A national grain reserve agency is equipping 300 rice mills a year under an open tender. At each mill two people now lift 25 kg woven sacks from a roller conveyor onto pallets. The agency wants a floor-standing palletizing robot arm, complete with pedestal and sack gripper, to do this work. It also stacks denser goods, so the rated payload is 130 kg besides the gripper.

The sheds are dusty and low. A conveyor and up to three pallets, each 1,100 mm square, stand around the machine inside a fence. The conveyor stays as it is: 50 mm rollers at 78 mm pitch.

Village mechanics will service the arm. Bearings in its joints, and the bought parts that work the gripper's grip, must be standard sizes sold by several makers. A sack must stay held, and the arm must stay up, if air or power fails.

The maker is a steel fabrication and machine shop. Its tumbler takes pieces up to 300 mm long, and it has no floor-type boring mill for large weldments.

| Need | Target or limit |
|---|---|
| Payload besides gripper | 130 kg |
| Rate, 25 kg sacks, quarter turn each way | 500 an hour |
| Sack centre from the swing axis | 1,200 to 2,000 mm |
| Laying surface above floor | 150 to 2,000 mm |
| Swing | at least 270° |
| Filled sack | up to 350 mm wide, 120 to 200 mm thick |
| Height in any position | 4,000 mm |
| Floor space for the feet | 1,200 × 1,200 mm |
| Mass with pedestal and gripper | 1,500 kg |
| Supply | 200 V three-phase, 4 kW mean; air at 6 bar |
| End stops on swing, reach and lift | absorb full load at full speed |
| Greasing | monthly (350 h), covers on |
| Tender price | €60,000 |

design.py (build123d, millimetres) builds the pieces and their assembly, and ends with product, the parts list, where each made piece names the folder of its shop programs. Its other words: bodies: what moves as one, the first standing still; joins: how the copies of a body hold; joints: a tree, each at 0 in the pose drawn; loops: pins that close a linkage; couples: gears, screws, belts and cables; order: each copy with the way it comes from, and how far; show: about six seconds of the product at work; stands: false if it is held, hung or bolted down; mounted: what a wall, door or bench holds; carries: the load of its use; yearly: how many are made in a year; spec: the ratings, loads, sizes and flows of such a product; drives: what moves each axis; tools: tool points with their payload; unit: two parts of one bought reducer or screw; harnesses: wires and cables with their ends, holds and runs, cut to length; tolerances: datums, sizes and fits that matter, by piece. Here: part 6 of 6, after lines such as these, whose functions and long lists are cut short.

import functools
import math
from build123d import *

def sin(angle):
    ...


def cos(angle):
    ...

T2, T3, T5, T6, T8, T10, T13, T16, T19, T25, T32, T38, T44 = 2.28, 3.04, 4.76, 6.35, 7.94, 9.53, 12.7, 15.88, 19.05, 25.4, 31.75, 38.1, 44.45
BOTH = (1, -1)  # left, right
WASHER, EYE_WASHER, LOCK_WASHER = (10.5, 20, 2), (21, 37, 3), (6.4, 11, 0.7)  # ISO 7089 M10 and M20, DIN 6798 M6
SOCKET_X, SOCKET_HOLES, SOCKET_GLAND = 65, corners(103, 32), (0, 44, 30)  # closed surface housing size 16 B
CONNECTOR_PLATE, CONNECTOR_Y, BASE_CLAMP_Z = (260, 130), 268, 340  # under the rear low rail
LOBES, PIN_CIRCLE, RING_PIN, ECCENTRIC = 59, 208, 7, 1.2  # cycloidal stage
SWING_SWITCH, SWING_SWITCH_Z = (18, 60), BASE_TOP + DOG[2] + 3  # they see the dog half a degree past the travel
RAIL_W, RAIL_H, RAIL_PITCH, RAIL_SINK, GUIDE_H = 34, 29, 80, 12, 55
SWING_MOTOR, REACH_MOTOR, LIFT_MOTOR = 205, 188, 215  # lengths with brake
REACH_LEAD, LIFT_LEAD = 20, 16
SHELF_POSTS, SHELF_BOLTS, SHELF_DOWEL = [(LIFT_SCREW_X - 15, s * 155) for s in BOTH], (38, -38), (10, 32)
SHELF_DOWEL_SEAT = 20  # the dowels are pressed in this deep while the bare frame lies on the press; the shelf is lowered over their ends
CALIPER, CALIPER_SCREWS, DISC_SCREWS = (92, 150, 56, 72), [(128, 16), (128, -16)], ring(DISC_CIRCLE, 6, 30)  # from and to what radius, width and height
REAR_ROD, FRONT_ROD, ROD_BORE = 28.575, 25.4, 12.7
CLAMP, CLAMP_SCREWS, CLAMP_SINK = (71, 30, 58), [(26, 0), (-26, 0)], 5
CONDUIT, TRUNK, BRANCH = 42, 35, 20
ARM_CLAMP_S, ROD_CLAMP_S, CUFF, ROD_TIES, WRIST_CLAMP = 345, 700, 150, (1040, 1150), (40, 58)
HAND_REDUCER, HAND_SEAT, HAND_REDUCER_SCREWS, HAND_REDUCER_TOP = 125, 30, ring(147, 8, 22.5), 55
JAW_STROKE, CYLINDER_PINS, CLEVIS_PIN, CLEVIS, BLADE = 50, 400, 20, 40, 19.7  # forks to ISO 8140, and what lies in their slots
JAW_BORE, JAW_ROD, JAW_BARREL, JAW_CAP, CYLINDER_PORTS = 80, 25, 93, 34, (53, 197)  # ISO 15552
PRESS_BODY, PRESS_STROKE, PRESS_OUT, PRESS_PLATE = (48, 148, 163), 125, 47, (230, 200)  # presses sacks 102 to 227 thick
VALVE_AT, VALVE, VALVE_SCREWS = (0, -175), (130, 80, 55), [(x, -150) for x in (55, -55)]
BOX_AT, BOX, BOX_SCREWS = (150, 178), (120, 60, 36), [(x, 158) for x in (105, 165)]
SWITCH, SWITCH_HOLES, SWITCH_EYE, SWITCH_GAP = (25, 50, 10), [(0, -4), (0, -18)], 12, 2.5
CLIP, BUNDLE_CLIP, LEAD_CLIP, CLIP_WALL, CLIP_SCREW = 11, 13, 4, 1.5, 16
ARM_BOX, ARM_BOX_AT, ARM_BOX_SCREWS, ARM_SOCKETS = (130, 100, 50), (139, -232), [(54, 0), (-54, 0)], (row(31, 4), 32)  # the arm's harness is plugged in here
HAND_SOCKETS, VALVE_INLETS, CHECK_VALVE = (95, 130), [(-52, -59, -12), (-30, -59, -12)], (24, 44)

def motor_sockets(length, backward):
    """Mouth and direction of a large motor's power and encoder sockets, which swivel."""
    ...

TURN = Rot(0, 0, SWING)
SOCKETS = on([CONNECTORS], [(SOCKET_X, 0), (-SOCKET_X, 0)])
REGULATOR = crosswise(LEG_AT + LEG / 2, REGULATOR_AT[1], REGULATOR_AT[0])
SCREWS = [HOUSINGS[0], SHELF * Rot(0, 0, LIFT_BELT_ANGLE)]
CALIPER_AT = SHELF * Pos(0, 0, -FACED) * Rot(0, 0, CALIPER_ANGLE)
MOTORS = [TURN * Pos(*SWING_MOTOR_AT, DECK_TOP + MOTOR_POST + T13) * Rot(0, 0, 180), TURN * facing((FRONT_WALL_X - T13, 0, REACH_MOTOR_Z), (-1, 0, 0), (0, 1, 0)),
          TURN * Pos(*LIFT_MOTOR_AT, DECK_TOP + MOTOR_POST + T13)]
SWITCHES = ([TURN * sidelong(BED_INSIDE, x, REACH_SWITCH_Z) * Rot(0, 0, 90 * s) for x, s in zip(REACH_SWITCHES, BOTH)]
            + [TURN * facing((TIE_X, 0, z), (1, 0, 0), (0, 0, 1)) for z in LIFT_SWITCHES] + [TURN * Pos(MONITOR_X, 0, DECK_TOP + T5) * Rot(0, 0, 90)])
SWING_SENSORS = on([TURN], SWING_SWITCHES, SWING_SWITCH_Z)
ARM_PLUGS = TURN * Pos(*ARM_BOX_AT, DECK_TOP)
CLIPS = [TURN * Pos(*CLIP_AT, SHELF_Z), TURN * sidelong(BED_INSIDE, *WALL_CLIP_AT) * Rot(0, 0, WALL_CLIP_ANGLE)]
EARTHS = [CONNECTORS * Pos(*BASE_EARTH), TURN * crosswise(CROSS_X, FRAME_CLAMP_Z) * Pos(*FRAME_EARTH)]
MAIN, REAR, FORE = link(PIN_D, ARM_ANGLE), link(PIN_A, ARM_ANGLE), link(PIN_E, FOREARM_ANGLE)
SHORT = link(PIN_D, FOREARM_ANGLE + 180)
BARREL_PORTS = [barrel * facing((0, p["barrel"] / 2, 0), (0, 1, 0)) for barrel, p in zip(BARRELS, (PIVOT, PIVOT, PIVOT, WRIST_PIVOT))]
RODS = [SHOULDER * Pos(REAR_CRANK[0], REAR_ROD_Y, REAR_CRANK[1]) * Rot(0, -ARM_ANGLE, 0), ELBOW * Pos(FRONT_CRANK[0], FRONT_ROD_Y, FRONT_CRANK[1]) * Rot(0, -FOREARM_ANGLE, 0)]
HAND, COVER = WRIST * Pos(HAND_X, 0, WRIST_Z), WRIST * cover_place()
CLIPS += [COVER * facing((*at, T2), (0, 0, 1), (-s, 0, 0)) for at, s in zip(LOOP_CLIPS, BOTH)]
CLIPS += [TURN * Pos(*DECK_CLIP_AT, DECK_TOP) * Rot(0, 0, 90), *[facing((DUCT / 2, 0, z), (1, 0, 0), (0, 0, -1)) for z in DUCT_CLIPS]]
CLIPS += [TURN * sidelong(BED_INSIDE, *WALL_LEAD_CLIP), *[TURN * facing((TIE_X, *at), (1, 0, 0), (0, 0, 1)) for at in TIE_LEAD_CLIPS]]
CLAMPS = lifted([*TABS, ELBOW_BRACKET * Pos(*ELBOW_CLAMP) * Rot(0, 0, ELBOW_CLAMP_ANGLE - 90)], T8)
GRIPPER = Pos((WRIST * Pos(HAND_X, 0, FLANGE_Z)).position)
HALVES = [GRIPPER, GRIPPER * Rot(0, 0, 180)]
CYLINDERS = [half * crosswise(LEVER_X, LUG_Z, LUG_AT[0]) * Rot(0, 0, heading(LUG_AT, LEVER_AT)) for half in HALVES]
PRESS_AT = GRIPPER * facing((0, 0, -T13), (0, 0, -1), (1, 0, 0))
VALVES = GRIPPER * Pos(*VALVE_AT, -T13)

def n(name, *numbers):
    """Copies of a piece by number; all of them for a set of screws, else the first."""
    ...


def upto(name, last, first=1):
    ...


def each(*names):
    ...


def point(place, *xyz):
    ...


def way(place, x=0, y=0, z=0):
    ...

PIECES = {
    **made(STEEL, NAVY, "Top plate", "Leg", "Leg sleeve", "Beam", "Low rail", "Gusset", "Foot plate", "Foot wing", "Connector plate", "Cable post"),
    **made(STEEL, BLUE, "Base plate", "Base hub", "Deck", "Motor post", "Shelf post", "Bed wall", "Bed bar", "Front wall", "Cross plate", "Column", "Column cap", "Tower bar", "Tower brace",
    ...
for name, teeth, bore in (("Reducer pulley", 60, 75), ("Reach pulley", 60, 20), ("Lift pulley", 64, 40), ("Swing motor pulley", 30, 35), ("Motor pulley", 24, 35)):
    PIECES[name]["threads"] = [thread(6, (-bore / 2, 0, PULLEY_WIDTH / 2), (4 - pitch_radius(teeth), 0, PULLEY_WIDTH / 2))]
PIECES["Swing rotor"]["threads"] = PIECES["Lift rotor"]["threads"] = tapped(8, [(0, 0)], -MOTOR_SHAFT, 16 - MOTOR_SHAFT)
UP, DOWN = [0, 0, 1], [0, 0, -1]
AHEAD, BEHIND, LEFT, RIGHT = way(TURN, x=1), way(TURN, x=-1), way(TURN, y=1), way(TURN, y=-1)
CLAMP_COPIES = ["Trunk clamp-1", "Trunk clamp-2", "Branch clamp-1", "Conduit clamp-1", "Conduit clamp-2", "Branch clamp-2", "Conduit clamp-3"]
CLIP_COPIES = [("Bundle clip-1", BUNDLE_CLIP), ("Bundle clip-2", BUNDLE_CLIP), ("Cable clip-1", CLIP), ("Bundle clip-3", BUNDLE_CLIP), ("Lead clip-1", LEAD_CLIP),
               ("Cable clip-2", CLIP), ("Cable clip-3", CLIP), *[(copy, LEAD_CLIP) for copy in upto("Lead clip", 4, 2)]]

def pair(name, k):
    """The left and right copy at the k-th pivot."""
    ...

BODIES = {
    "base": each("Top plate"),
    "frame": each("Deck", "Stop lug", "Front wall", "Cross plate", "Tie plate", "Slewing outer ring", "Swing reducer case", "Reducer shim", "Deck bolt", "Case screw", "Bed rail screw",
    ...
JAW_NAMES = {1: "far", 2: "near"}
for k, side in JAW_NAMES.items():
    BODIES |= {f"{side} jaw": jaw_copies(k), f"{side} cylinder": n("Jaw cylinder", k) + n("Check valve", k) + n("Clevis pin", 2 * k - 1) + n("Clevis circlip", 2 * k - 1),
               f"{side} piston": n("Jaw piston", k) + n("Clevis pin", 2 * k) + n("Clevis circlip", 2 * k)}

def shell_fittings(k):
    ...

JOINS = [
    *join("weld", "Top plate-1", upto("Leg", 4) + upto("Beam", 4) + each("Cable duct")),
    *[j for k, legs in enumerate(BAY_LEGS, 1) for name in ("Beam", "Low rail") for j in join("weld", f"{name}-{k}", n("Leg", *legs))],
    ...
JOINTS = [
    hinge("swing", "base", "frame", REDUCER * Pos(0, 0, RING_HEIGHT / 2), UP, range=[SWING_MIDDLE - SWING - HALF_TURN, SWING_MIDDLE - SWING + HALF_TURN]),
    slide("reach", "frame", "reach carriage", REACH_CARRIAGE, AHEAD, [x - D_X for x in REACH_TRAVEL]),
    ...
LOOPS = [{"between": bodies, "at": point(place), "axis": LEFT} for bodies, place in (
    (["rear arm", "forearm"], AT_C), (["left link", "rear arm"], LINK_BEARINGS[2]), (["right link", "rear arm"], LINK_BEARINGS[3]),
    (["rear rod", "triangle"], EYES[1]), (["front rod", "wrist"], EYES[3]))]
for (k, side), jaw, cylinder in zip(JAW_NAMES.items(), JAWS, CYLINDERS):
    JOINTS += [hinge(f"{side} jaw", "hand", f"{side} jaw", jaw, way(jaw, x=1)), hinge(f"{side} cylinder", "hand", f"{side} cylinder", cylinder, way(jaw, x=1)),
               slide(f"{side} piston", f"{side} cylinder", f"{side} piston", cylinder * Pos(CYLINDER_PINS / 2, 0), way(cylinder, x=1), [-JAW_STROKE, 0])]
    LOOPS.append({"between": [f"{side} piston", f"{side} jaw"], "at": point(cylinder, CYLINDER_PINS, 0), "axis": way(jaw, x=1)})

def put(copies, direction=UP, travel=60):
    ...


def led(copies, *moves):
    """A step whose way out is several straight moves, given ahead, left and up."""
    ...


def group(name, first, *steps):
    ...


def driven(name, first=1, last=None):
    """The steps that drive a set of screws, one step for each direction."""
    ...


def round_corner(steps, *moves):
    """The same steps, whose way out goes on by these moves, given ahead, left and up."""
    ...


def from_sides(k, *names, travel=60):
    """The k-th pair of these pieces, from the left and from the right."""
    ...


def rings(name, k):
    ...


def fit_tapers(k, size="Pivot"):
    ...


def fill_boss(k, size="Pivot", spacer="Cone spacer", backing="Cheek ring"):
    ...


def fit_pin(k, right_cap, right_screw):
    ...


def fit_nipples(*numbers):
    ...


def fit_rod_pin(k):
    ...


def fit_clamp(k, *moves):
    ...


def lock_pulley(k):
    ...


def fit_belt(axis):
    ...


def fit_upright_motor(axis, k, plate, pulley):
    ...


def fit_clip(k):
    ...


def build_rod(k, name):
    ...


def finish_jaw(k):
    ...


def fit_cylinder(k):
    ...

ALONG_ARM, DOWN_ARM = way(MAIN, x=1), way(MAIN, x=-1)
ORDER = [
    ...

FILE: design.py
    # Reach slide
    *round_corner(fit_clip(2) + fit_clip(8), (0, -30, 0), (0, 0, 300)),
    put(upto("Overtravel switch", 2), RIGHT, 20), *round_corner(driven("Switch screw", 1, 4), (0, -40, 0), (0, 0, 150)),
    led("Tension plate-2", (-220, 0, 0), (0, 0, -20), (0, -300, 0)),
    *round_corner([put(upto("Tension washer", 8, 5), BEHIND, 32), *driven("Tension screw")], (-185, 0, 0), (0, -400, 0)),
    led(each("Reach motor", "Reach rotor"), (-82, 0, 0), (0, 0, 36), (0, -15, 0), (0, 0, 300)), *round_corner(driven("Motor screw", 5, 8), (-172, 0, 0), (0, -400, 0)),
    put("Motor pulley-1", AHEAD), lock_pulley(5),
    group("reach screw unit", each("Reach ball screw", "Reach ball nut"), put("Angled nipple-1", LEFT, 10), put("Reach nut bracket-1", AHEAD, 280), *driven("Reach nut screw"),
          group("reach bearings", "Bearing housing-1", put(rings("Fixed", 1), BEHIND), put(rings("Fixed", 2), BEHIND), put("Bearing cover-1", BEHIND)),
          put("@reach bearings", AHEAD, 110), put("Locknut-1", AHEAD)),
    led("@reach screw unit", (-76, 0, 0), (0, 0, 150)), *driven("Housing screw", 1, 6),
    put("Reach tail housing-1", BEHIND), *round_corner(driven("Reach tail screw"), (-40, 0, 0), (0, 0, 400)), put(rings("Tail", 1), BEHIND), put("Tail circlip-1", BEHIND, 8),
    put("Reach pulley-1", AHEAD), lock_pulley(2), fit_belt("Reach"),
    put(upto("Slide buffer", 2), AHEAD, 20),
    # Lift slide
    put(upto("Rail pin", 12, 7), AHEAD, 20), put(pair("Overtravel switch", 2), AHEAD), *round_corner(driven("Switch screw", 5, 8) + fit_clip(9) + fit_clip(10), (10, 0, 0), (0, 0, 800)),
    put(upto("Lift rail", 2), AHEAD, 30), *round_corner(driven("Tower rail screw"), (RAIL_SINK, 0, 0), (0, 0, 800)), put(n("Lift block", 2, 4), UP, 630), put(n("Lift block", 1, 3), UP, 500),
    group("lift screw unit", "Screw shelf-1", put("Thrust housing-1"), put(rings("Thrust", 1)), put("Thrust cover-1", UP, 20), *driven("Housing screw", 7, 12),
          put(upto("Low buffer", 2)), *fit_clip(1),
          group("lift carriage", "Lift carriage-1", put(upto("Lift lug", 2), AHEAD), put("Pivot boss-1"), put("Lift nut bracket-1", BEHIND), *driven("Lift bracket screw"),
                *fill_boss(1), *fit_nipples(1, 11, 12, 13, 14), group("lift screw", each("Lift ball screw", "Lift ball nut"), put("Angled nipple-2", RIGHT, 10)),
                put("@lift screw", DOWN, 480), *driven("Lift nut screw"), put("Screw collar-1"), *driven("Collar screw")),
          put("@lift carriage", UP, 700), put("Lift key-1", way(SCREWS[1], x=1), 10),
          group("braked pulley", "Lift pulley-1", put("Brake disc-1"), *driven("Disc screw"), put(upto("Disc nut", 6), UP, 10)),
          put("@braked pulley", DOWN, 70), put("Lift locknut-1", DOWN), lock_pulley(3), put("Lift brake-1", way(CALIPER_AT, x=1), 120), *driven("Caliper screw")),
    led("@lift screw unit", (0, 0, SHELF_DOWEL[1] - SHELF_DOWEL_SEAT + 1), (11, 0, 0), (0, 0, 52), (31, 0, 0), (0, 0, 935)), *driven("Shelf bolt"),
    *round_corner(driven("Lift block screw"), (9, 0, 0), (0, 0, 700)), *fit_upright_motor("Lift", 3, "Lift motor plate-1", "Motor pulley-2"),
    group("rear panel", "Rear panel-1", put(upto("Rear stud", 4), AHEAD)), put("@rear panel", BEHIND, 140), *driven("Rear panel screw"),
    put(upto("Standoff", 4), AHEAD, 10), put("Junction board-1", AHEAD, 20), *driven("Board screw"),
    put(upto("Eye plate", 2)), *driven("Eye plate screw"), put(upto("Top buffer", 2), DOWN, 25),
    # Rear arm, then the reach carriage
    group("rear arm", "Rear arm tube-1", put("Tube lid-2", DOWN_ARM), put("Mitre lid-2", ALONG_ARM), *from_sides(1, "Foot cheek"), *from_sides(1, "Head cheek")),
    put("@rear arm", ALONG_ARM, 400), *fit_pin(1, "Sliding cap-1", 4),
    put(upto("Rail pin", 6)), put(upto("Reach rail", 2)), *driven("Bed rail screw"), put(n("Reach block", 2, 4), AHEAD, 360), put(n("Reach block", 1, 3), AHEAD, 240),
    group("front panel", "Front panel-1", put(upto("Front stud", 4), BEHIND), put("Front skin-1", AHEAD), put("Front edging-1")), put("@front panel", AHEAD, 140),
    *round_corner(driven("Panel screw"), (0, 0, 200)), *[led(f"Long buffer-{k}", (-55, 0, 0), (0, -15 * s, 0), (0, 0, 200)) for k, s in enumerate(BOTH, 1)],
    put("Reach carriage-1"), *driven("Reach block screw"), *round_corner(driven("Bracket screw"), (0, 0, 20), (400, 0, 0)), *fit_nipples(7, 8, 9, 10),
    # Main arm with the short links and shoulder blocks
    group("main arm", "Main arm tube-1", put("Mitre lid-1", DOWN_ARM), put("Tube lid-1", ALONG_ARM), *from_sides(1, "Main cheek"), *from_sides(2, "Main cheek"),
          put(each("Elbow bracket") + n("Clamp tab", 4), RIGHT),
          group("short links", "Short link-1", put(rings("Link", 1), LEFT), put(rings("Link", 3), LEFT), put(n("Link washer", 2, 6), LEFT, 10), put("Link ring-1", LEFT, 10),
                put(n("Link washer", 1, 5), RIGHT, 10), put(upto("Link spacer", 2), RIGHT), put(n("Link washer", 3, 7), RIGHT, 10),
                group("right link", "Short link-2", put(rings("Link", 2), RIGHT), put(rings("Link", 4), RIGHT), put(n("Link washer", 4, 8), RIGHT, 10)), put("@right link", RIGHT)),
          put("@short links", way(SHORT, x=1), 200), *from_sides(1, "Shoulder sleeve"), put("Shoulder shaft-1", LEFT, 300),
          *[step for k, side, inside in ((1, LEFT, RIGHT), (2, RIGHT, LEFT)) for step in (
              group(f"shoulder block {k}", f"Shoulder block-{k}", put(f"Pivot seal-{8 + k}", inside), *fit_nipples(4 + k)), put(f"@shoulder block {k}", side))]),
    put("@main arm", way(TURN, cos(45), 0, sin(45)), 400), put(upto("Shoulder dowel", 4)), *driven("Shoulder screw"),
    *from_sides(1, "Shoulder ring"), *fit_tapers(4), *from_sides(1, "Shoulder cap"), *driven("Shoulder cap screw"),
    *fit_pin(2, "Link cap-1", 7),
    # Forearm
    group("forearm", "Forearm side-2", put("Forearm back-1", LEFT, 110), put("Forearm belly-1", LEFT, 110), put("Forearm side-1", LEFT),
          put(n("Pivot boss", 2, 3) + each("Wrist boss"), LEFT, 130), *fill_boss(2), *fill_boss(3), *fill_boss(1, "Wrist", "Wrist spacer", "Wrist ring"),
          *[put(f"Nipple extension-{k}", way(BARREL_PORTS[k], z=1), 25) for k in (1, 2, 3)], *fit_nipples(2, 3, 4)),
    put("@forearm", ALONG_ARM, 200), *fit_pin(3, "Sliding cap-2", 5),
    put("Pivot shaft-4", LEFT, 170), put("Elbow trunnion-1", LEFT), put("Sliding cap-3", RIGHT),
    # Wrist and levelling linkage
    group("wrist", "Wrist body-1", *fit_rod_pin(4), put(each("Hand reducer case", "Hand reducer input", "Hand reducer output"), DOWN), *driven("Hand reducer screw"),
          put(each("Hand motor", "Hand rotor"), UP, 280), *driven("Hand motor screw"), put("Tie bar-1"), *driven("Tie bar screw"),
          group("wrist cover", "Wrist cover-1", put("Clamp tab-6", way(COVER, z=1)), *fit_clip(3), *fit_clip(4),
                put(upto("Clip nut", 2), way(COVER, z=-1), 10)),
          put("@wrist cover", way(COVER, z=1), 100), *driven("Cover screw"),
          put("Tool flange-1", DOWN), *driven("Flange screw"), put("Flange dowel-1", DOWN)),
    {"put": ["@wrist"], "path": [way(FORE, y=2.8), way(FORE, x=200)]}, put("Wrist shaft-1", LEFT, 170), put("Wrist cap-1", LEFT), put("Wrist sliding cap-1", RIGHT), *driven("Wrist cap screw"),
    build_rod(2, "Front rod"), put("@front rod", LEFT), put("Rod circlip-4", LEFT, 8),
    group("triangle", "Triangle-1", put("Triangle hub-1", LEFT), *from_sides(1, "Triangle rib"), *fit_rod_pin(2), *fit_rod_pin(3),
          put(rings("Hub", 1), RIGHT), put("Hub spacer-1", LEFT), put(rings("Hub", 2), LEFT), put("Hub cover-1", LEFT), *driven("Hub cover screw")),
    put("@triangle", LEFT, 80), put("Trunnion washer-1", LEFT), *driven("Trunnion screw"), *driven("Pivot screw", 6, 6), put("Rod circlip-3", RIGHT, 8),
    build_rod(1, "Rear rod"), put("@rear rod", LEFT, 40), put("Rod circlip-2", LEFT, 8),
    group("rod anchor", "Rod anchor-1", *fit_rod_pin(1)), put("@rod anchor", LEFT), *driven("Anchor screw"), put("Rod circlip-1", RIGHT, 8),
    # Gripper
    group("gripper", "Gripper plate-1", put(upto("Cylinder lug", 2), DOWN), *driven("Lug screw"), put(each("Press cylinder", "Press piston"), DOWN), *driven("Press screw"),
          *fit_cylinder(1), *fit_cylinder(2), put("Valve block-1", DOWN), *driven("Valve screw"), put("Sack sensor-1"), *driven("Sensor screw"),
          group("end plate 1", "End plate-1", put(rings("Jaw", 1), [1, 0, 0]), put(rings("Jaw", 4), [1, 0, 0]), put(n("Hanger", 1, 4), [-1, 0, 0]),
                *driven("Hanger screw", 1, 2), *driven("Hanger screw", 7, 8)),
          group("end plate 2", "End plate-2", put(rings("Jaw", 2), [-1, 0, 0]), put(rings("Jaw", 3), [-1, 0, 0]), put(n("Hanger", 2, 3), [1, 0, 0]), *driven("Hanger screw", 3, 6)),
          *[step for k, half in enumerate(HALVES, 1) for step in (
              group(f"jaw shaft {k}", f"Jaw shaft-{k}", put(f"Lever key-{k}"), put(f"Jaw lever-{k}", way(half, x=1), 205), put(f"Lever set screw-{k}", DOWN)),
              put(f"@jaw shaft {k}", way(half, y=1), 80), put(f"Clevis pin-{2 * k}", way(half, x=1), 46), put(f"Clevis circlip-{2 * k}", way(half, x=-1), 8))],
          put("@end plate 1", [1, 0, 0], 100), put("@end plate 2", [-1, 0, 0], 100), *driven("End plate screw")),
    put("@gripper", DOWN), *driven("Gripper screw"), put("Press plate-1", DOWN), *driven("Pad screw"),
    put(upto("Side plate", 2), DOWN), *driven("Side plate screw"), *finish_jaw(1), *finish_jaw(2),
    # Harness clamps, then the housing
    *fit_clamp(4), *fit_clamp(5), *fit_clamp(6, (200, 0, 0)), *fit_clamp(7),
    group("left shell", "Left shell-1", put(shell_fittings(1) + each("Left edging"), RIGHT, 280)), put("@left shell", LEFT, 320),
    group("right shell", "Right shell-1", put(shell_fittings(2) + each("Right edging"), LEFT, 280)), put("@right shell", RIGHT, 320),
    *round_corner([put(upto("Shell washer", 3), DOWN, 10), *driven("Shell screw", 1, 3)], (0, 0, -8), (0, 400, 0)),
    *round_corner([put(upto("Shell washer", 6, 4), DOWN, 10), *driven("Shell screw", 4)], (0, 0, -8), (0, -400, 0)),
    *driven("Column screw"), *driven("Seam screw"), put(upto("Eye washer", 2)), put(upto("Eye bolt", 2)),
]

# The controller stands in a cabinet of its own, with the drives and their overload trips, capacitors that carry a stop through if the mains fail,
# the brake relays, and the stop circuit that cuts them once the arm stands or a drive fails. It reaches the robot by two sockets:
#   power socket: 200 V three-phase from one drive each: swing 10 A, reach 7 A, lift 13 A, hand 3 A (rms over a cycle); 24 V, 0.9 A to each of the five brakes; earth
#   signal socket: 5 V, 0.2 A, 3.6 V backup and serial data of each encoder, as three twisted pairs; 24 V, 0.15 A and seven inputs for the overtravel switches
#                  and the belt monitor; 24 V, 0.3 A, six valve outputs and four inputs for the gripper
#   air: 6 bar from the regulator on the pedestal to the gripper's valves
# Every screen is clamped all round in its socket's gland and its plug's shell.


def spot(x, y, z):
    """A point given ahead of the swing axis, to its left, and above the floor."""
    return point(TURN, x, y, z)


def end_on(copy, by, place, at, out, **more):
    return {"on": copy, "by": by, "at": point(place, *at), "out": way(place, *out), **more}


def held_in(k, sense=1):
    return {"by": CLAMP_COPIES[k - 1], "at": point(CLAMPS[k - 1], 0, 0, CLAMP[2] / 2), "along": way(CLAMPS[k - 1], y=sense)}


def clipped(k, sense=1):
    copy, bore = CLIP_COPIES[k - 1]
    return {"by": copy, "at": point(CLIPS[k - 1], 0, 0, bore / 2 + CLIP_WALL), "along": way(CLIPS[k - 1], x=sense)}


def cable(kind, start, finish, pins, nets, amps, colours=None, far_pins=1):
    """The pins at each end are a plug's own contacts, or a number from which they count up."""
    near, far = [range(p, p + len(nets)) if isinstance(p, int) else p for p in (pins, far_pins)]
    currents = [0 if net == "PE" else BRAKE_AMPS if "brake" in net else amps for net in nets]
    colours = colours or ("brown", "blue", "white", "green", "pink", "yellow", "black", "grey", "red", "violet", "orange", "turquoise")
    return {"kind": kind, "from": start, "to": finish, "cores": [[net, str(near[k]), str(far[k]), colours[k], currents[k]] for k, net in enumerate(nets)]}


def hose(d, start, finish):
    return {"kind": f"PU hose {d}x{round(0.65 * d)}", "d": d, "from": start, "to": finish}


MOTOR_PINS, MOTOR_COLOURS = ("U", "V", "W", "PE", "brake+", "brake-"), ("brown", "black", "grey", "green-yellow", "red", "blue")
MOTOR_CONTACTS = (1, 2, 6, 3, 4, 5)  # of a 5 + PE power insert, M23 or M17, whose leading earth contact stands in place 3
M8_CONTACTS = (1, 3, 4)  # IEC 61076-2-104, three poles: 24 V, 0 V and signal
SERVO_COLOURS = (*MOTOR_COLOURS[:4], *[f"{colour} 0.5 mm2" for colour in MOTOR_COLOURS[4:]])
ENCODER_PINS = ("5V", "0V", "data+", "data-", "backup+", "backup-")
SIGNALS = ("OT_IN", "OT_OUT", "OT_UP", "OT_DOWN", "OT_RIGHT", "OT_LEFT", "BELT")
GRIPPER_NETS = ("+24V", "GND", *[f"valve {k}" for k in range(1, 7)], "far jaw shut", "near jaw shut", "sack seen", "air good")
LARGE_MOTORS = {"swing": (SWING_MOTOR, 10, 2.5, 10.8), "reach": (REACH_MOTOR, 7, 1.5, 9.4), "lift": (LIFT_MOTOR, 13, 4, 12.5)}  # length, amps, and the cable's mm2 and diameter
ARM_LINES = {"motor": "M17 6", "air": "fitting", "valves": "M12 12", "encoder": "M12 8"}
HOSE_COVER, AIR_MAIN, BRAKE_AMPS = "conduit 31", 10, 0.9


def motor_nets(axis):
    return [pin if pin == "PE" else f"{axis} {pin}" for pin in MOTOR_PINS]


def encoder_cable(axis, start, finish, first_pin):
    return cable("6x0.25 screened twisted-pair robot cable", start, finish, first_pin, [f"{axis} {pin}" for pin in ENCODER_PINS], 0.2)


def arm_cables(starts, finishes, pins):
    """What runs to the hand, in the order of the junction box's sockets."""
    motor, air, valves, encoder = zip(starts, finishes, pins)
    return [cable("6x0.75 screened robot cable", *motor, motor_nets("hand"), 3, MOTOR_COLOURS, MOTOR_CONTACTS), hose(AIR_MAIN, *air[:2]),
            cable("12x0.25 screened robot cable", *valves, GRIPPER_NETS, 0.3), encoder_cable("hand", *encoder)]


def box_ends(side):
    return {f"box {line}": end_on("Arm junction box-1", plug, ARM_PLUGS, (x, side * ARM_SOCKETS[1], ARM_BOX[2]), (0, 0, 1), keyed="pins on one side, sockets on the other")
            for (line, plug), x in zip(ARM_LINES.items(), ARM_SOCKETS[0])}


# With its plugs pulled and its clamp and clips open, the trunk lets a new swing belt pass over its ends
ROBOT_HARNESS = {
    "name": "Robot", "after": "Tine bar screw-4",
    "ends": {
        "power": end_on("Connector plate-1", "heavy-duty 32", SOCKETS[0], SOCKET_GLAND, (0, 1, 0), drawn="Base socket-1", amps=16),
        "signal": end_on("Connector plate-1", "heavy-duty 72", SOCKETS[1], SOCKET_GLAND, (0, 1, 0), drawn="Base socket-2", amps=10),
        "air": end_on("Air regulator-1", "fitting", REGULATOR, (-20, 0, T8 + 32), (-1, 0, 0)),
        "base earth": end_on("Earth screw-1", "ring M6", EARTHS[0], (0, 0, LOCK_WASHER[2]), (0, 1, 0), row=DOWN),
        "frame earth": end_on("Earth screw-2", "ring M6", EARTHS[1], (0, 0, LOCK_WASHER[2]), (0, 1, 0), row=AHEAD),
        **{f"{axis} {use}": end_on(f"{axis.capitalize()} motor-1", plug, place, *socket, keyed="coded insert")
           for (axis, (length, *_)), place in zip(LARGE_MOTORS.items(), MOTORS)
           for use, plug, socket in zip(("motor", "encoder"), ("M23 6", "M17 6"), motor_sockets(length, axis == "reach"))},
        **box_ends(1),
        "screw brake": end_on("Lift brake-1", "M8 3", CALIPER_AT, (CALIPER[1] - 20, -CALIPER[2] / 2, -28), (0, -1, 0)),
        **{f"J{k}": {"board": "Junction board-1", "ref": f"J{k}", "keyed": "numbered sleeve"} for k in range(1, len(SIGNALS) + 2)},
        **{f"switch {k}": end_on(copy, "lead", place, (0, -SWITCH[1] / 2, SWITCH[2] / 2), (0, -1, 0))
           for k, copy, place in zip((1, 2, 3, 4, 7), upto("Overtravel switch", 4) + each("Belt monitor"), SWITCHES)},
        **{f"switch {k + 4}": end_on(f"Swing switch-{k}", "lead", place, (0, 0, SWING_SWITCH[1]), (0, 0, 1)) for k, place in enumerate(SWING_SENSORS, 1)},
    },
    "holds": {
        "foot": {"at": [0, 0, BASE_CLAMP_Z - 25], "along": UP}, "base": held_in(1, -1), "frame": held_in(2, -1),
        "clip": clipped(1, -1), "tee": clipped(2, -1), "deck": clipped(5), "duct top": clipped(6), "duct foot": clipped(7),
        "low": {"at": spot(-190, 126, 1432), "along": BEHIND}, "fan": {"at": spot(-358, 128, 1478), "along": way(TURN, -0.4, 0, 0.9)},
        "bed": clipped(8, -1), "tongue": clipped(9, -1), "back": clipped(10, -1), "box": {"at": spot(105, -165, 1505), "along": way(TURN, 0.45, -0.55, -0.7)},
    },
    "runs": [
        *[{"via": [socket, 290, [s * 45, 130, 250], [s * 8, 35, 255], "foot"], "cover": "braid"} for socket, s in zip(("power", "signal"), BOTH)],
        ["power", 130, [35, 175, 292], "base earth"],
        ["air", 735, [476, 170, 1055], [440, 140, 1000], [280, 90, 1003], [110, 20, 990], [58, 0, 900], "duct top", 365, "duct foot", 280, [78, -8, 330], [45, -8, 268], "foot"],
        # The trunk is clamped without twist at the middle of the swing, and stands straight on the axis: 154 degrees a metre each way
        ["foot", 25, "base"], {"via": ["base", 1106, "frame"], "cover": "braid"},
        ["frame", 220, spot(-25, -30, 1545), spot(-62, -62, 1550), "frame earth"],
        ["frame", 285, spot(-22, 40, 1535), spot(-82, 118, 1550), "swing motor"], ["frame", 323, spot(-22, 35, 1560), spot(-77, 118, 1578), "swing encoder"],
        ["frame", 265, spot(15, 35, 1528), spot(80, 95, 1540), "reach motor"], ["frame", 250, spot(20, 45, 1505), spot(85, 100, 1505), "reach encoder"],
        ["frame", 255, spot(-5, -60, 1542), "lift motor"], ["frame", 295, spot(-5, -60, 1572), "lift encoder"],
        {"via": ["frame", 290, spot(15, -25, 1532), spot(60, -100, 1550), "box"], "cover": "braid"}, *[["box", length, end] for end, length in zip(box_ends(1), (102, 150, 125, 145))],
        ["frame", 305, spot(-2, 42, 1545), spot(-62, 112, 1552), "tee", 89, "low", 84, "clip", 110, "fan"],
        ["switch 1", 235, spot(-7, 122, 1625), spot(-60, 120, 1565), "tee"], ["switch 2", 138, "bed", 260, spot(-55, 122, 1570), "tee"],
        ["switch 3", 185, spot(-410, 85, 1465), spot(-365, 112, 1440), "fan"],
        ["switch 4", 165, spot(-437, 48, 1990), "tongue", 172, "back", 370, spot(-432, 68, 1520), spot(-405, 92, 1460), spot(-362, 115, 1438), "fan"],
        ["switch 5", 225, spot(-160, 205, 1400), spot(-165, 150, 1428), "low"], ["switch 6", 210, spot(-205, 160, 1375), spot(-165, 140, 1410), "low"],
        ["switch 7", 113, spot(-205, 3, 1324), "deck", 180, spot(-170, 90, 1345), spot(-160, 115, 1410), "low"], ["screw brake", 125, spot(-215, 80, 1378), spot(-212, 112, 1415), "low"],
        *[["fan", length, f"J{k}"] for k, length in enumerate((115, 95, 100, 110, 120, 130, 140, 150), 1)],
    ],
    "wires": [["PE", f"power.{pin}", f"{body} earth.1", "2.5 mm2 flex green-yellow"] for pin, body in ((25, "base"), (26, "frame"))],
    "cables": [
        *[cable(f"4x{size}+2x0.5 screened robot cable", "power", f"{axis} motor", 6 * m + 1, motor_nets(axis), amps, SERVO_COLOURS, MOTOR_CONTACTS) | {"d": d}
          for m, (axis, (_, amps, size, d)) in enumerate(LARGE_MOTORS.items())],
        *[encoder_cable(axis, "signal", f"{axis} encoder", 6 * m + 1) for m, axis in enumerate(LARGE_MOTORS)],
        *arm_cables(("power", "air", "signal", "signal"), box_ends(1), (19, 1, 34, 19)),
        cable("2x0.5 robot cable", "power", "screw brake", 27, ("screw brake+", "screw brake-"), 0.9, far_pins=M8_CONTACTS),
        cable("10x0.25 screened robot cable", "signal", "J1", 25, ("+24V", "GND", *SIGNALS), 0.15),
        *[cable("3x0.14 cable", f"J{k + 1}", f"switch {k}", 1, ("RAIL", "GND", net), 0.02, ("brown", "blue", "black")) for k, net in enumerate(SIGNALS, 1)],
    ],
}
ARM_HARNESS = {
    "name": "Arm", "after": "Tine bar screw-4",
    "ends": {
        **box_ends(-1),
        **{f"hand {use}": end_on("Hand motor-1", ARM_LINES[use], HAND, (52, 0, HAND_REDUCER_TOP + z), (1, 0, 0)) for use, z in zip(("motor", "encoder"), HAND_SOCKETS)},
        "valves": end_on("Valve block-1", "M12 12", VALVES, VALVE_INLETS[0], (0, 0, 1)),
        "valve air": end_on("Valve block-1", "fitting", VALVES, VALVE_INLETS[1], (0, 0, 1)),
    },
    "holds": {
        "wall": held_in(3), "arm": held_in(4, -1), "rod": held_in(5, -1), "wrist": held_in(6), "elbow": held_in(7), "cable loop": clipped(3), "hose loop": clipped(4, -1),
        "cuff": {"at": point(CLAMPS[4], -CUFF / 6, -CUFF, CLAMP[2] / 2 - CUFF / 12), "along": way(CLAMPS[4], -0.3, -1, -0.15)},
        **{f"tie {k}": {"tie": "Front rod-1", "at": point(RODS[1], s, 0, (FRONT_ROD + BRANCH) / 2), "along": way(RODS[1], x=1)} for k, s in enumerate(ROD_TIES, 1)},
    },
    "runs": [
        *[[end, length, "wall"] for end, length in zip(box_ends(-1), (240, 295, 265, 275))],
        {"via": ["wall", 655, spot(105, -215, 1850), spot(165, -125, 2050), "arm"], "cover": "braid"},
        {"via": ["arm", 868, *[point(MAIN, s, -108, 17) for s in (600, 850, 1060)], "elbow", 1150,
                 spot(480, -330, 3110), spot(720, -340, 3110), spot(900, -170, 3060), spot(960, 30, 2990), "rod", 154, "cuff"], "cover": HOSE_COVER},
        {"via": ["cuff", 205, "tie 1", 111, "tie 2", 590, spot(1640, 130, 2560), spot(1760, 195, 2480), spot(1890, 170, 2420), "wrist"], "cover": "braid"},
        ["wrist", 102, "hand motor"], ["wrist", 110, "hand encoder"],
        {"via": ["wrist", 150, "cable loop", 1080, spot(1835, -26, 2640), spot(1915, -20, 2773), spot(2010, -10, 2620), "valves"], "cover": "spiral"},
        {"via": ["wrist", 140, "hose loop", 1100, spot(1835, -10, 2640), spot(1915, -4, 2773), spot(2010, 12, 2620), "valve air"], "cover": "spiral"},
    ],
    "cables": arm_cables(box_ends(-1), ("hand motor", "valve air", "valves", "hand encoder"), (MOTOR_CONTACTS, 1, 1, 1)),
}


def gripper_line(name, valve_end, other_end, length, points, line, **cover):
    """A hose or sensor lead from the valve block; its points are given from the gripper's plate."""
    return {"name": name, "after": "Tine bar screw-4", "ends": {"valve": valve_end, "unit": other_end},
            "runs": [{"via": ["valve", length, *[point(GRIPPER, *p) for p in points], "unit"], **cover}], "cables": [line]}


def air_line(name, x, port, length, *points):
    return gripper_line(name, end_on("Valve block-1", "fitting", VALVES, (x, 0, -VALVE[2]), (0, 0, -1)), port, length, points, hose(6, "valve", "unit"))


def sensor_line(net, at, out, sensor, length, *points, **cover):
    socket = end_on("Valve block-1", "M8 3", VALVES, (*at, 12 - VALVE[2]), out, keyed="numbered sleeve")
    return gripper_line(net.capitalize(), socket, sensor, length, points, cable("3x0.14 cable", "valve", "unit", M8_CONTACTS, ("+24V", "GND", net), 0.03, ("brown", "blue", "black")), **cover)


def jaw_port(k, port, out=(0, 0, -1)):
    """A fitting in the side of a cylinder's check valve (0) or front flow control (1)."""
    at = Vector(CYLINDER_PORTS[port], -JAW_BARREL / 2 - 14) + Vector(out) * CHECK_VALVE[0] / 2
    return end_on(f"Jaw cylinder-{k}" if port else f"Check valve-{k}", "fitting", CYLINDERS[k - 1], at, out)


def pilot_line(k):
    return gripper_line(f"{JAW_NAMES[k].capitalize()} jaw pilot", jaw_port(k, 0, (1, 0, 0)), jaw_port(k, 1, (-1, 0, 0)), 123, [], hose(4, "valve", "unit"))


def reed_switch(k):
    return end_on(f"Jaw cylinder-{k}", "lead", CYLINDERS[k - 1], (160, 0, 2.5 - JAW_BARREL / 2), (0, 0, -1))


def press_port(z):
    return end_on("Press cylinder-1", "fitting", PRESS_AT, (0, PRESS_BODY[1] / 2, z), (0, 1, 0))


HARNESSES = [
    ROBOT_HARNESS, ARM_HARNESS, pilot_line(1), pilot_line(2),
    air_line("Far jaw shuts", 50, jaw_port(1, 0), 155, (50, -155, -122), (60, -112, -130)), air_line("Far jaw opens", 30, jaw_port(1, 1), 320, (34, -135, -145), (48, 10, -135)),
    air_line("Near jaw shuts", -30, jaw_port(2, 0), 380, (-34, -135, -145), (-48, 70, -138)), air_line("Near jaw opens", -50, jaw_port(2, 1), 210, (-52, -150, -122), (-58, -62, -126)),
    air_line("Press goes down", 10, press_port(60), 140, (8, -140, -105)), air_line("Press goes up", -10, press_port(122), 150, (-6, -140, -130)),
    sensor_line("far jaw shut", (45, VALVE[1] / 2), (0, 1), reed_switch(1), 130),
    sensor_line("near jaw shut", (-45, VALVE[1] / 2), (0, 1), reed_switch(2), 120),
    sensor_line("sack seen", (-52, -VALVE[1] / 2), (0, -1), end_on("Sack sensor-1", "lead", GRIPPER, (BOX_AT[0], BOX_AT[1] - BOX[1] / 2, 10), (0, -1, 0)), 860,
                (-70, -285, -95), (-45, -280, -160), (50, -275, -172), (145, -265, -120), (165, -205, -20), (155, -140, 8), (150, 60, 4), cover="white spiral"),
]

OPEN, SHUT = {"far piston": -JAW_STROKE, "near piston": -JAW_STROKE, "press": -PRESS_OUT}, {"far piston": 0, "near piston": 0, "press": 0}

product = {
    "name": "Sack palletizing robot",
    "yearly": 300,
    "pieces": PIECES,
    "bodies": BODIES,
    "joins": JOINS,
    "joints": JOINTS,
    "loops": LOOPS,
    "couples": [
        {"follows": "swing input", "drive": "swing", "ratio": LOBES, "between": each("Swing reducer input", "Swing reducer carrier"), "unit": True},
        {"follows": "lower disc", "drive": "swing", "ratio": -LOBES - 1, "between": each("Lower cycloid disc", "Swing reducer case"), "unit": True},
        {"follows": "upper disc", "drive": "swing", "ratio": -LOBES - 1, "between": each("Upper cycloid disc", "Swing reducer case"), "unit": True},
        {"follows": "reach screw", "drive": "reach", "ratio": -360 / REACH_LEAD, "between": each("Reach ball screw", "Reach ball nut"), "unit": True},
        {"follows": "lift screw", "drive": "lift", "ratio": -360 / LIFT_LEAD, "between": each("Lift ball screw", "Lift ball nut"), "unit": True},
        {"follows": "swing rotor", "drive": "swing input", "between": each("Swing motor pulley", "Reducer pulley"), "belt": "Swing belt-1"},
        {"follows": "reach rotor", "drive": "reach screw", "between": ["Motor pulley-1", "Reach pulley-1"], "belt": "Reach belt-1"},
        {"follows": "lift rotor", "drive": "lift screw", "between": ["Motor pulley-2", "Lift pulley-1"], "belt": "Lift belt-1"},
        {"follows": "hand rotor", "drive": "hand", "ratio": -LOBES, "between": each("Hand reducer input", "Hand reducer output"), "unit": True},
    ],
    "drives": [
        {"joint": "swing", "by": each("Swing motor", "Swing rotor"), "rated": 1350, "peak": 3000, "speed": 150, "brake": True},  # 14.3 N m, belt 60:30, reducer 59, 80 %
        {"joint": "reach", "by": each("Reach motor", "Reach rotor"), "rated": 6700, "peak": 15000, "speed": 333, "brake": True},  # 9.5 N m, belt 60:24, lead 20, 90 %
        {"joint": "lift", "by": each("Lift motor", "Lift rotor"), "rated": 15700, "peak": 25000, "speed": 300, "brake": True},  # 16.7 N m, belt 64:24, lead 16, 90 %
        {"joint": "hand", "by": each("Hand motor", "Hand rotor"), "rated": 110, "peak": 300, "speed": 300, "brake": True},  # 2.4 N m, reducer 59, 78 %
        *[{"joint": f"{side} piston", "by": n("Jaw cylinder", k) + n("Jaw piston", k), "rated": 2100, "peak": 2500, "speed": 250} for k, side in JAW_NAMES.items()],
        {"joint": "press", "by": each("Press cylinder", "Press piston"), "rated": 300, "peak": 400, "speed": 300},
    ],
    "tools": [{"on": "Gripper plate-1", "at": point(GRIPPER, 0, 0, -350), "payload_kg": 130}],
    # Both shoulder blocks are screwed to their carriage with a mandrel through the bearing seats; then the dowel holes are reamed through block and carriage, and the three stay a set
    "tolerances": {"together": [["Reach carriage", "Shoulder block"]]},
    "harnesses": HARNESSES,
    "order": ORDER,
    "show": [
        {"move": {"lift": 40, "reach": 30}, "seconds": 0.5},
        {"move": OPEN, "seconds": 0.4},
        {"move": {"lift": -20}, "seconds": 0.5},
        {"move": {"swing": -82, "hand": 82, "reach": 14}, "seconds": 1.5},
        {"move": {"lift": 215}, "seconds": 1.2},
        {"move": SHUT, "seconds": 0.4},
        {"move": {"lift": 0, "reach": -60}, "seconds": 1.2},
        {"move": {"swing": 0, "hand": 0, "reach": 0}, "seconds": 1.5},
    ],
    "carries": [{"on": upto("Tine", 16), "newtons": 1275}],
    "stands": False,
    "mounted": upto("Foot plate", 4),  # by two M20 floor anchors each; the cell's fence guards the arm, and the belts below the open slot
    "spec": {"grams": 1218000, "volts": 200, "watts": 4000},
}
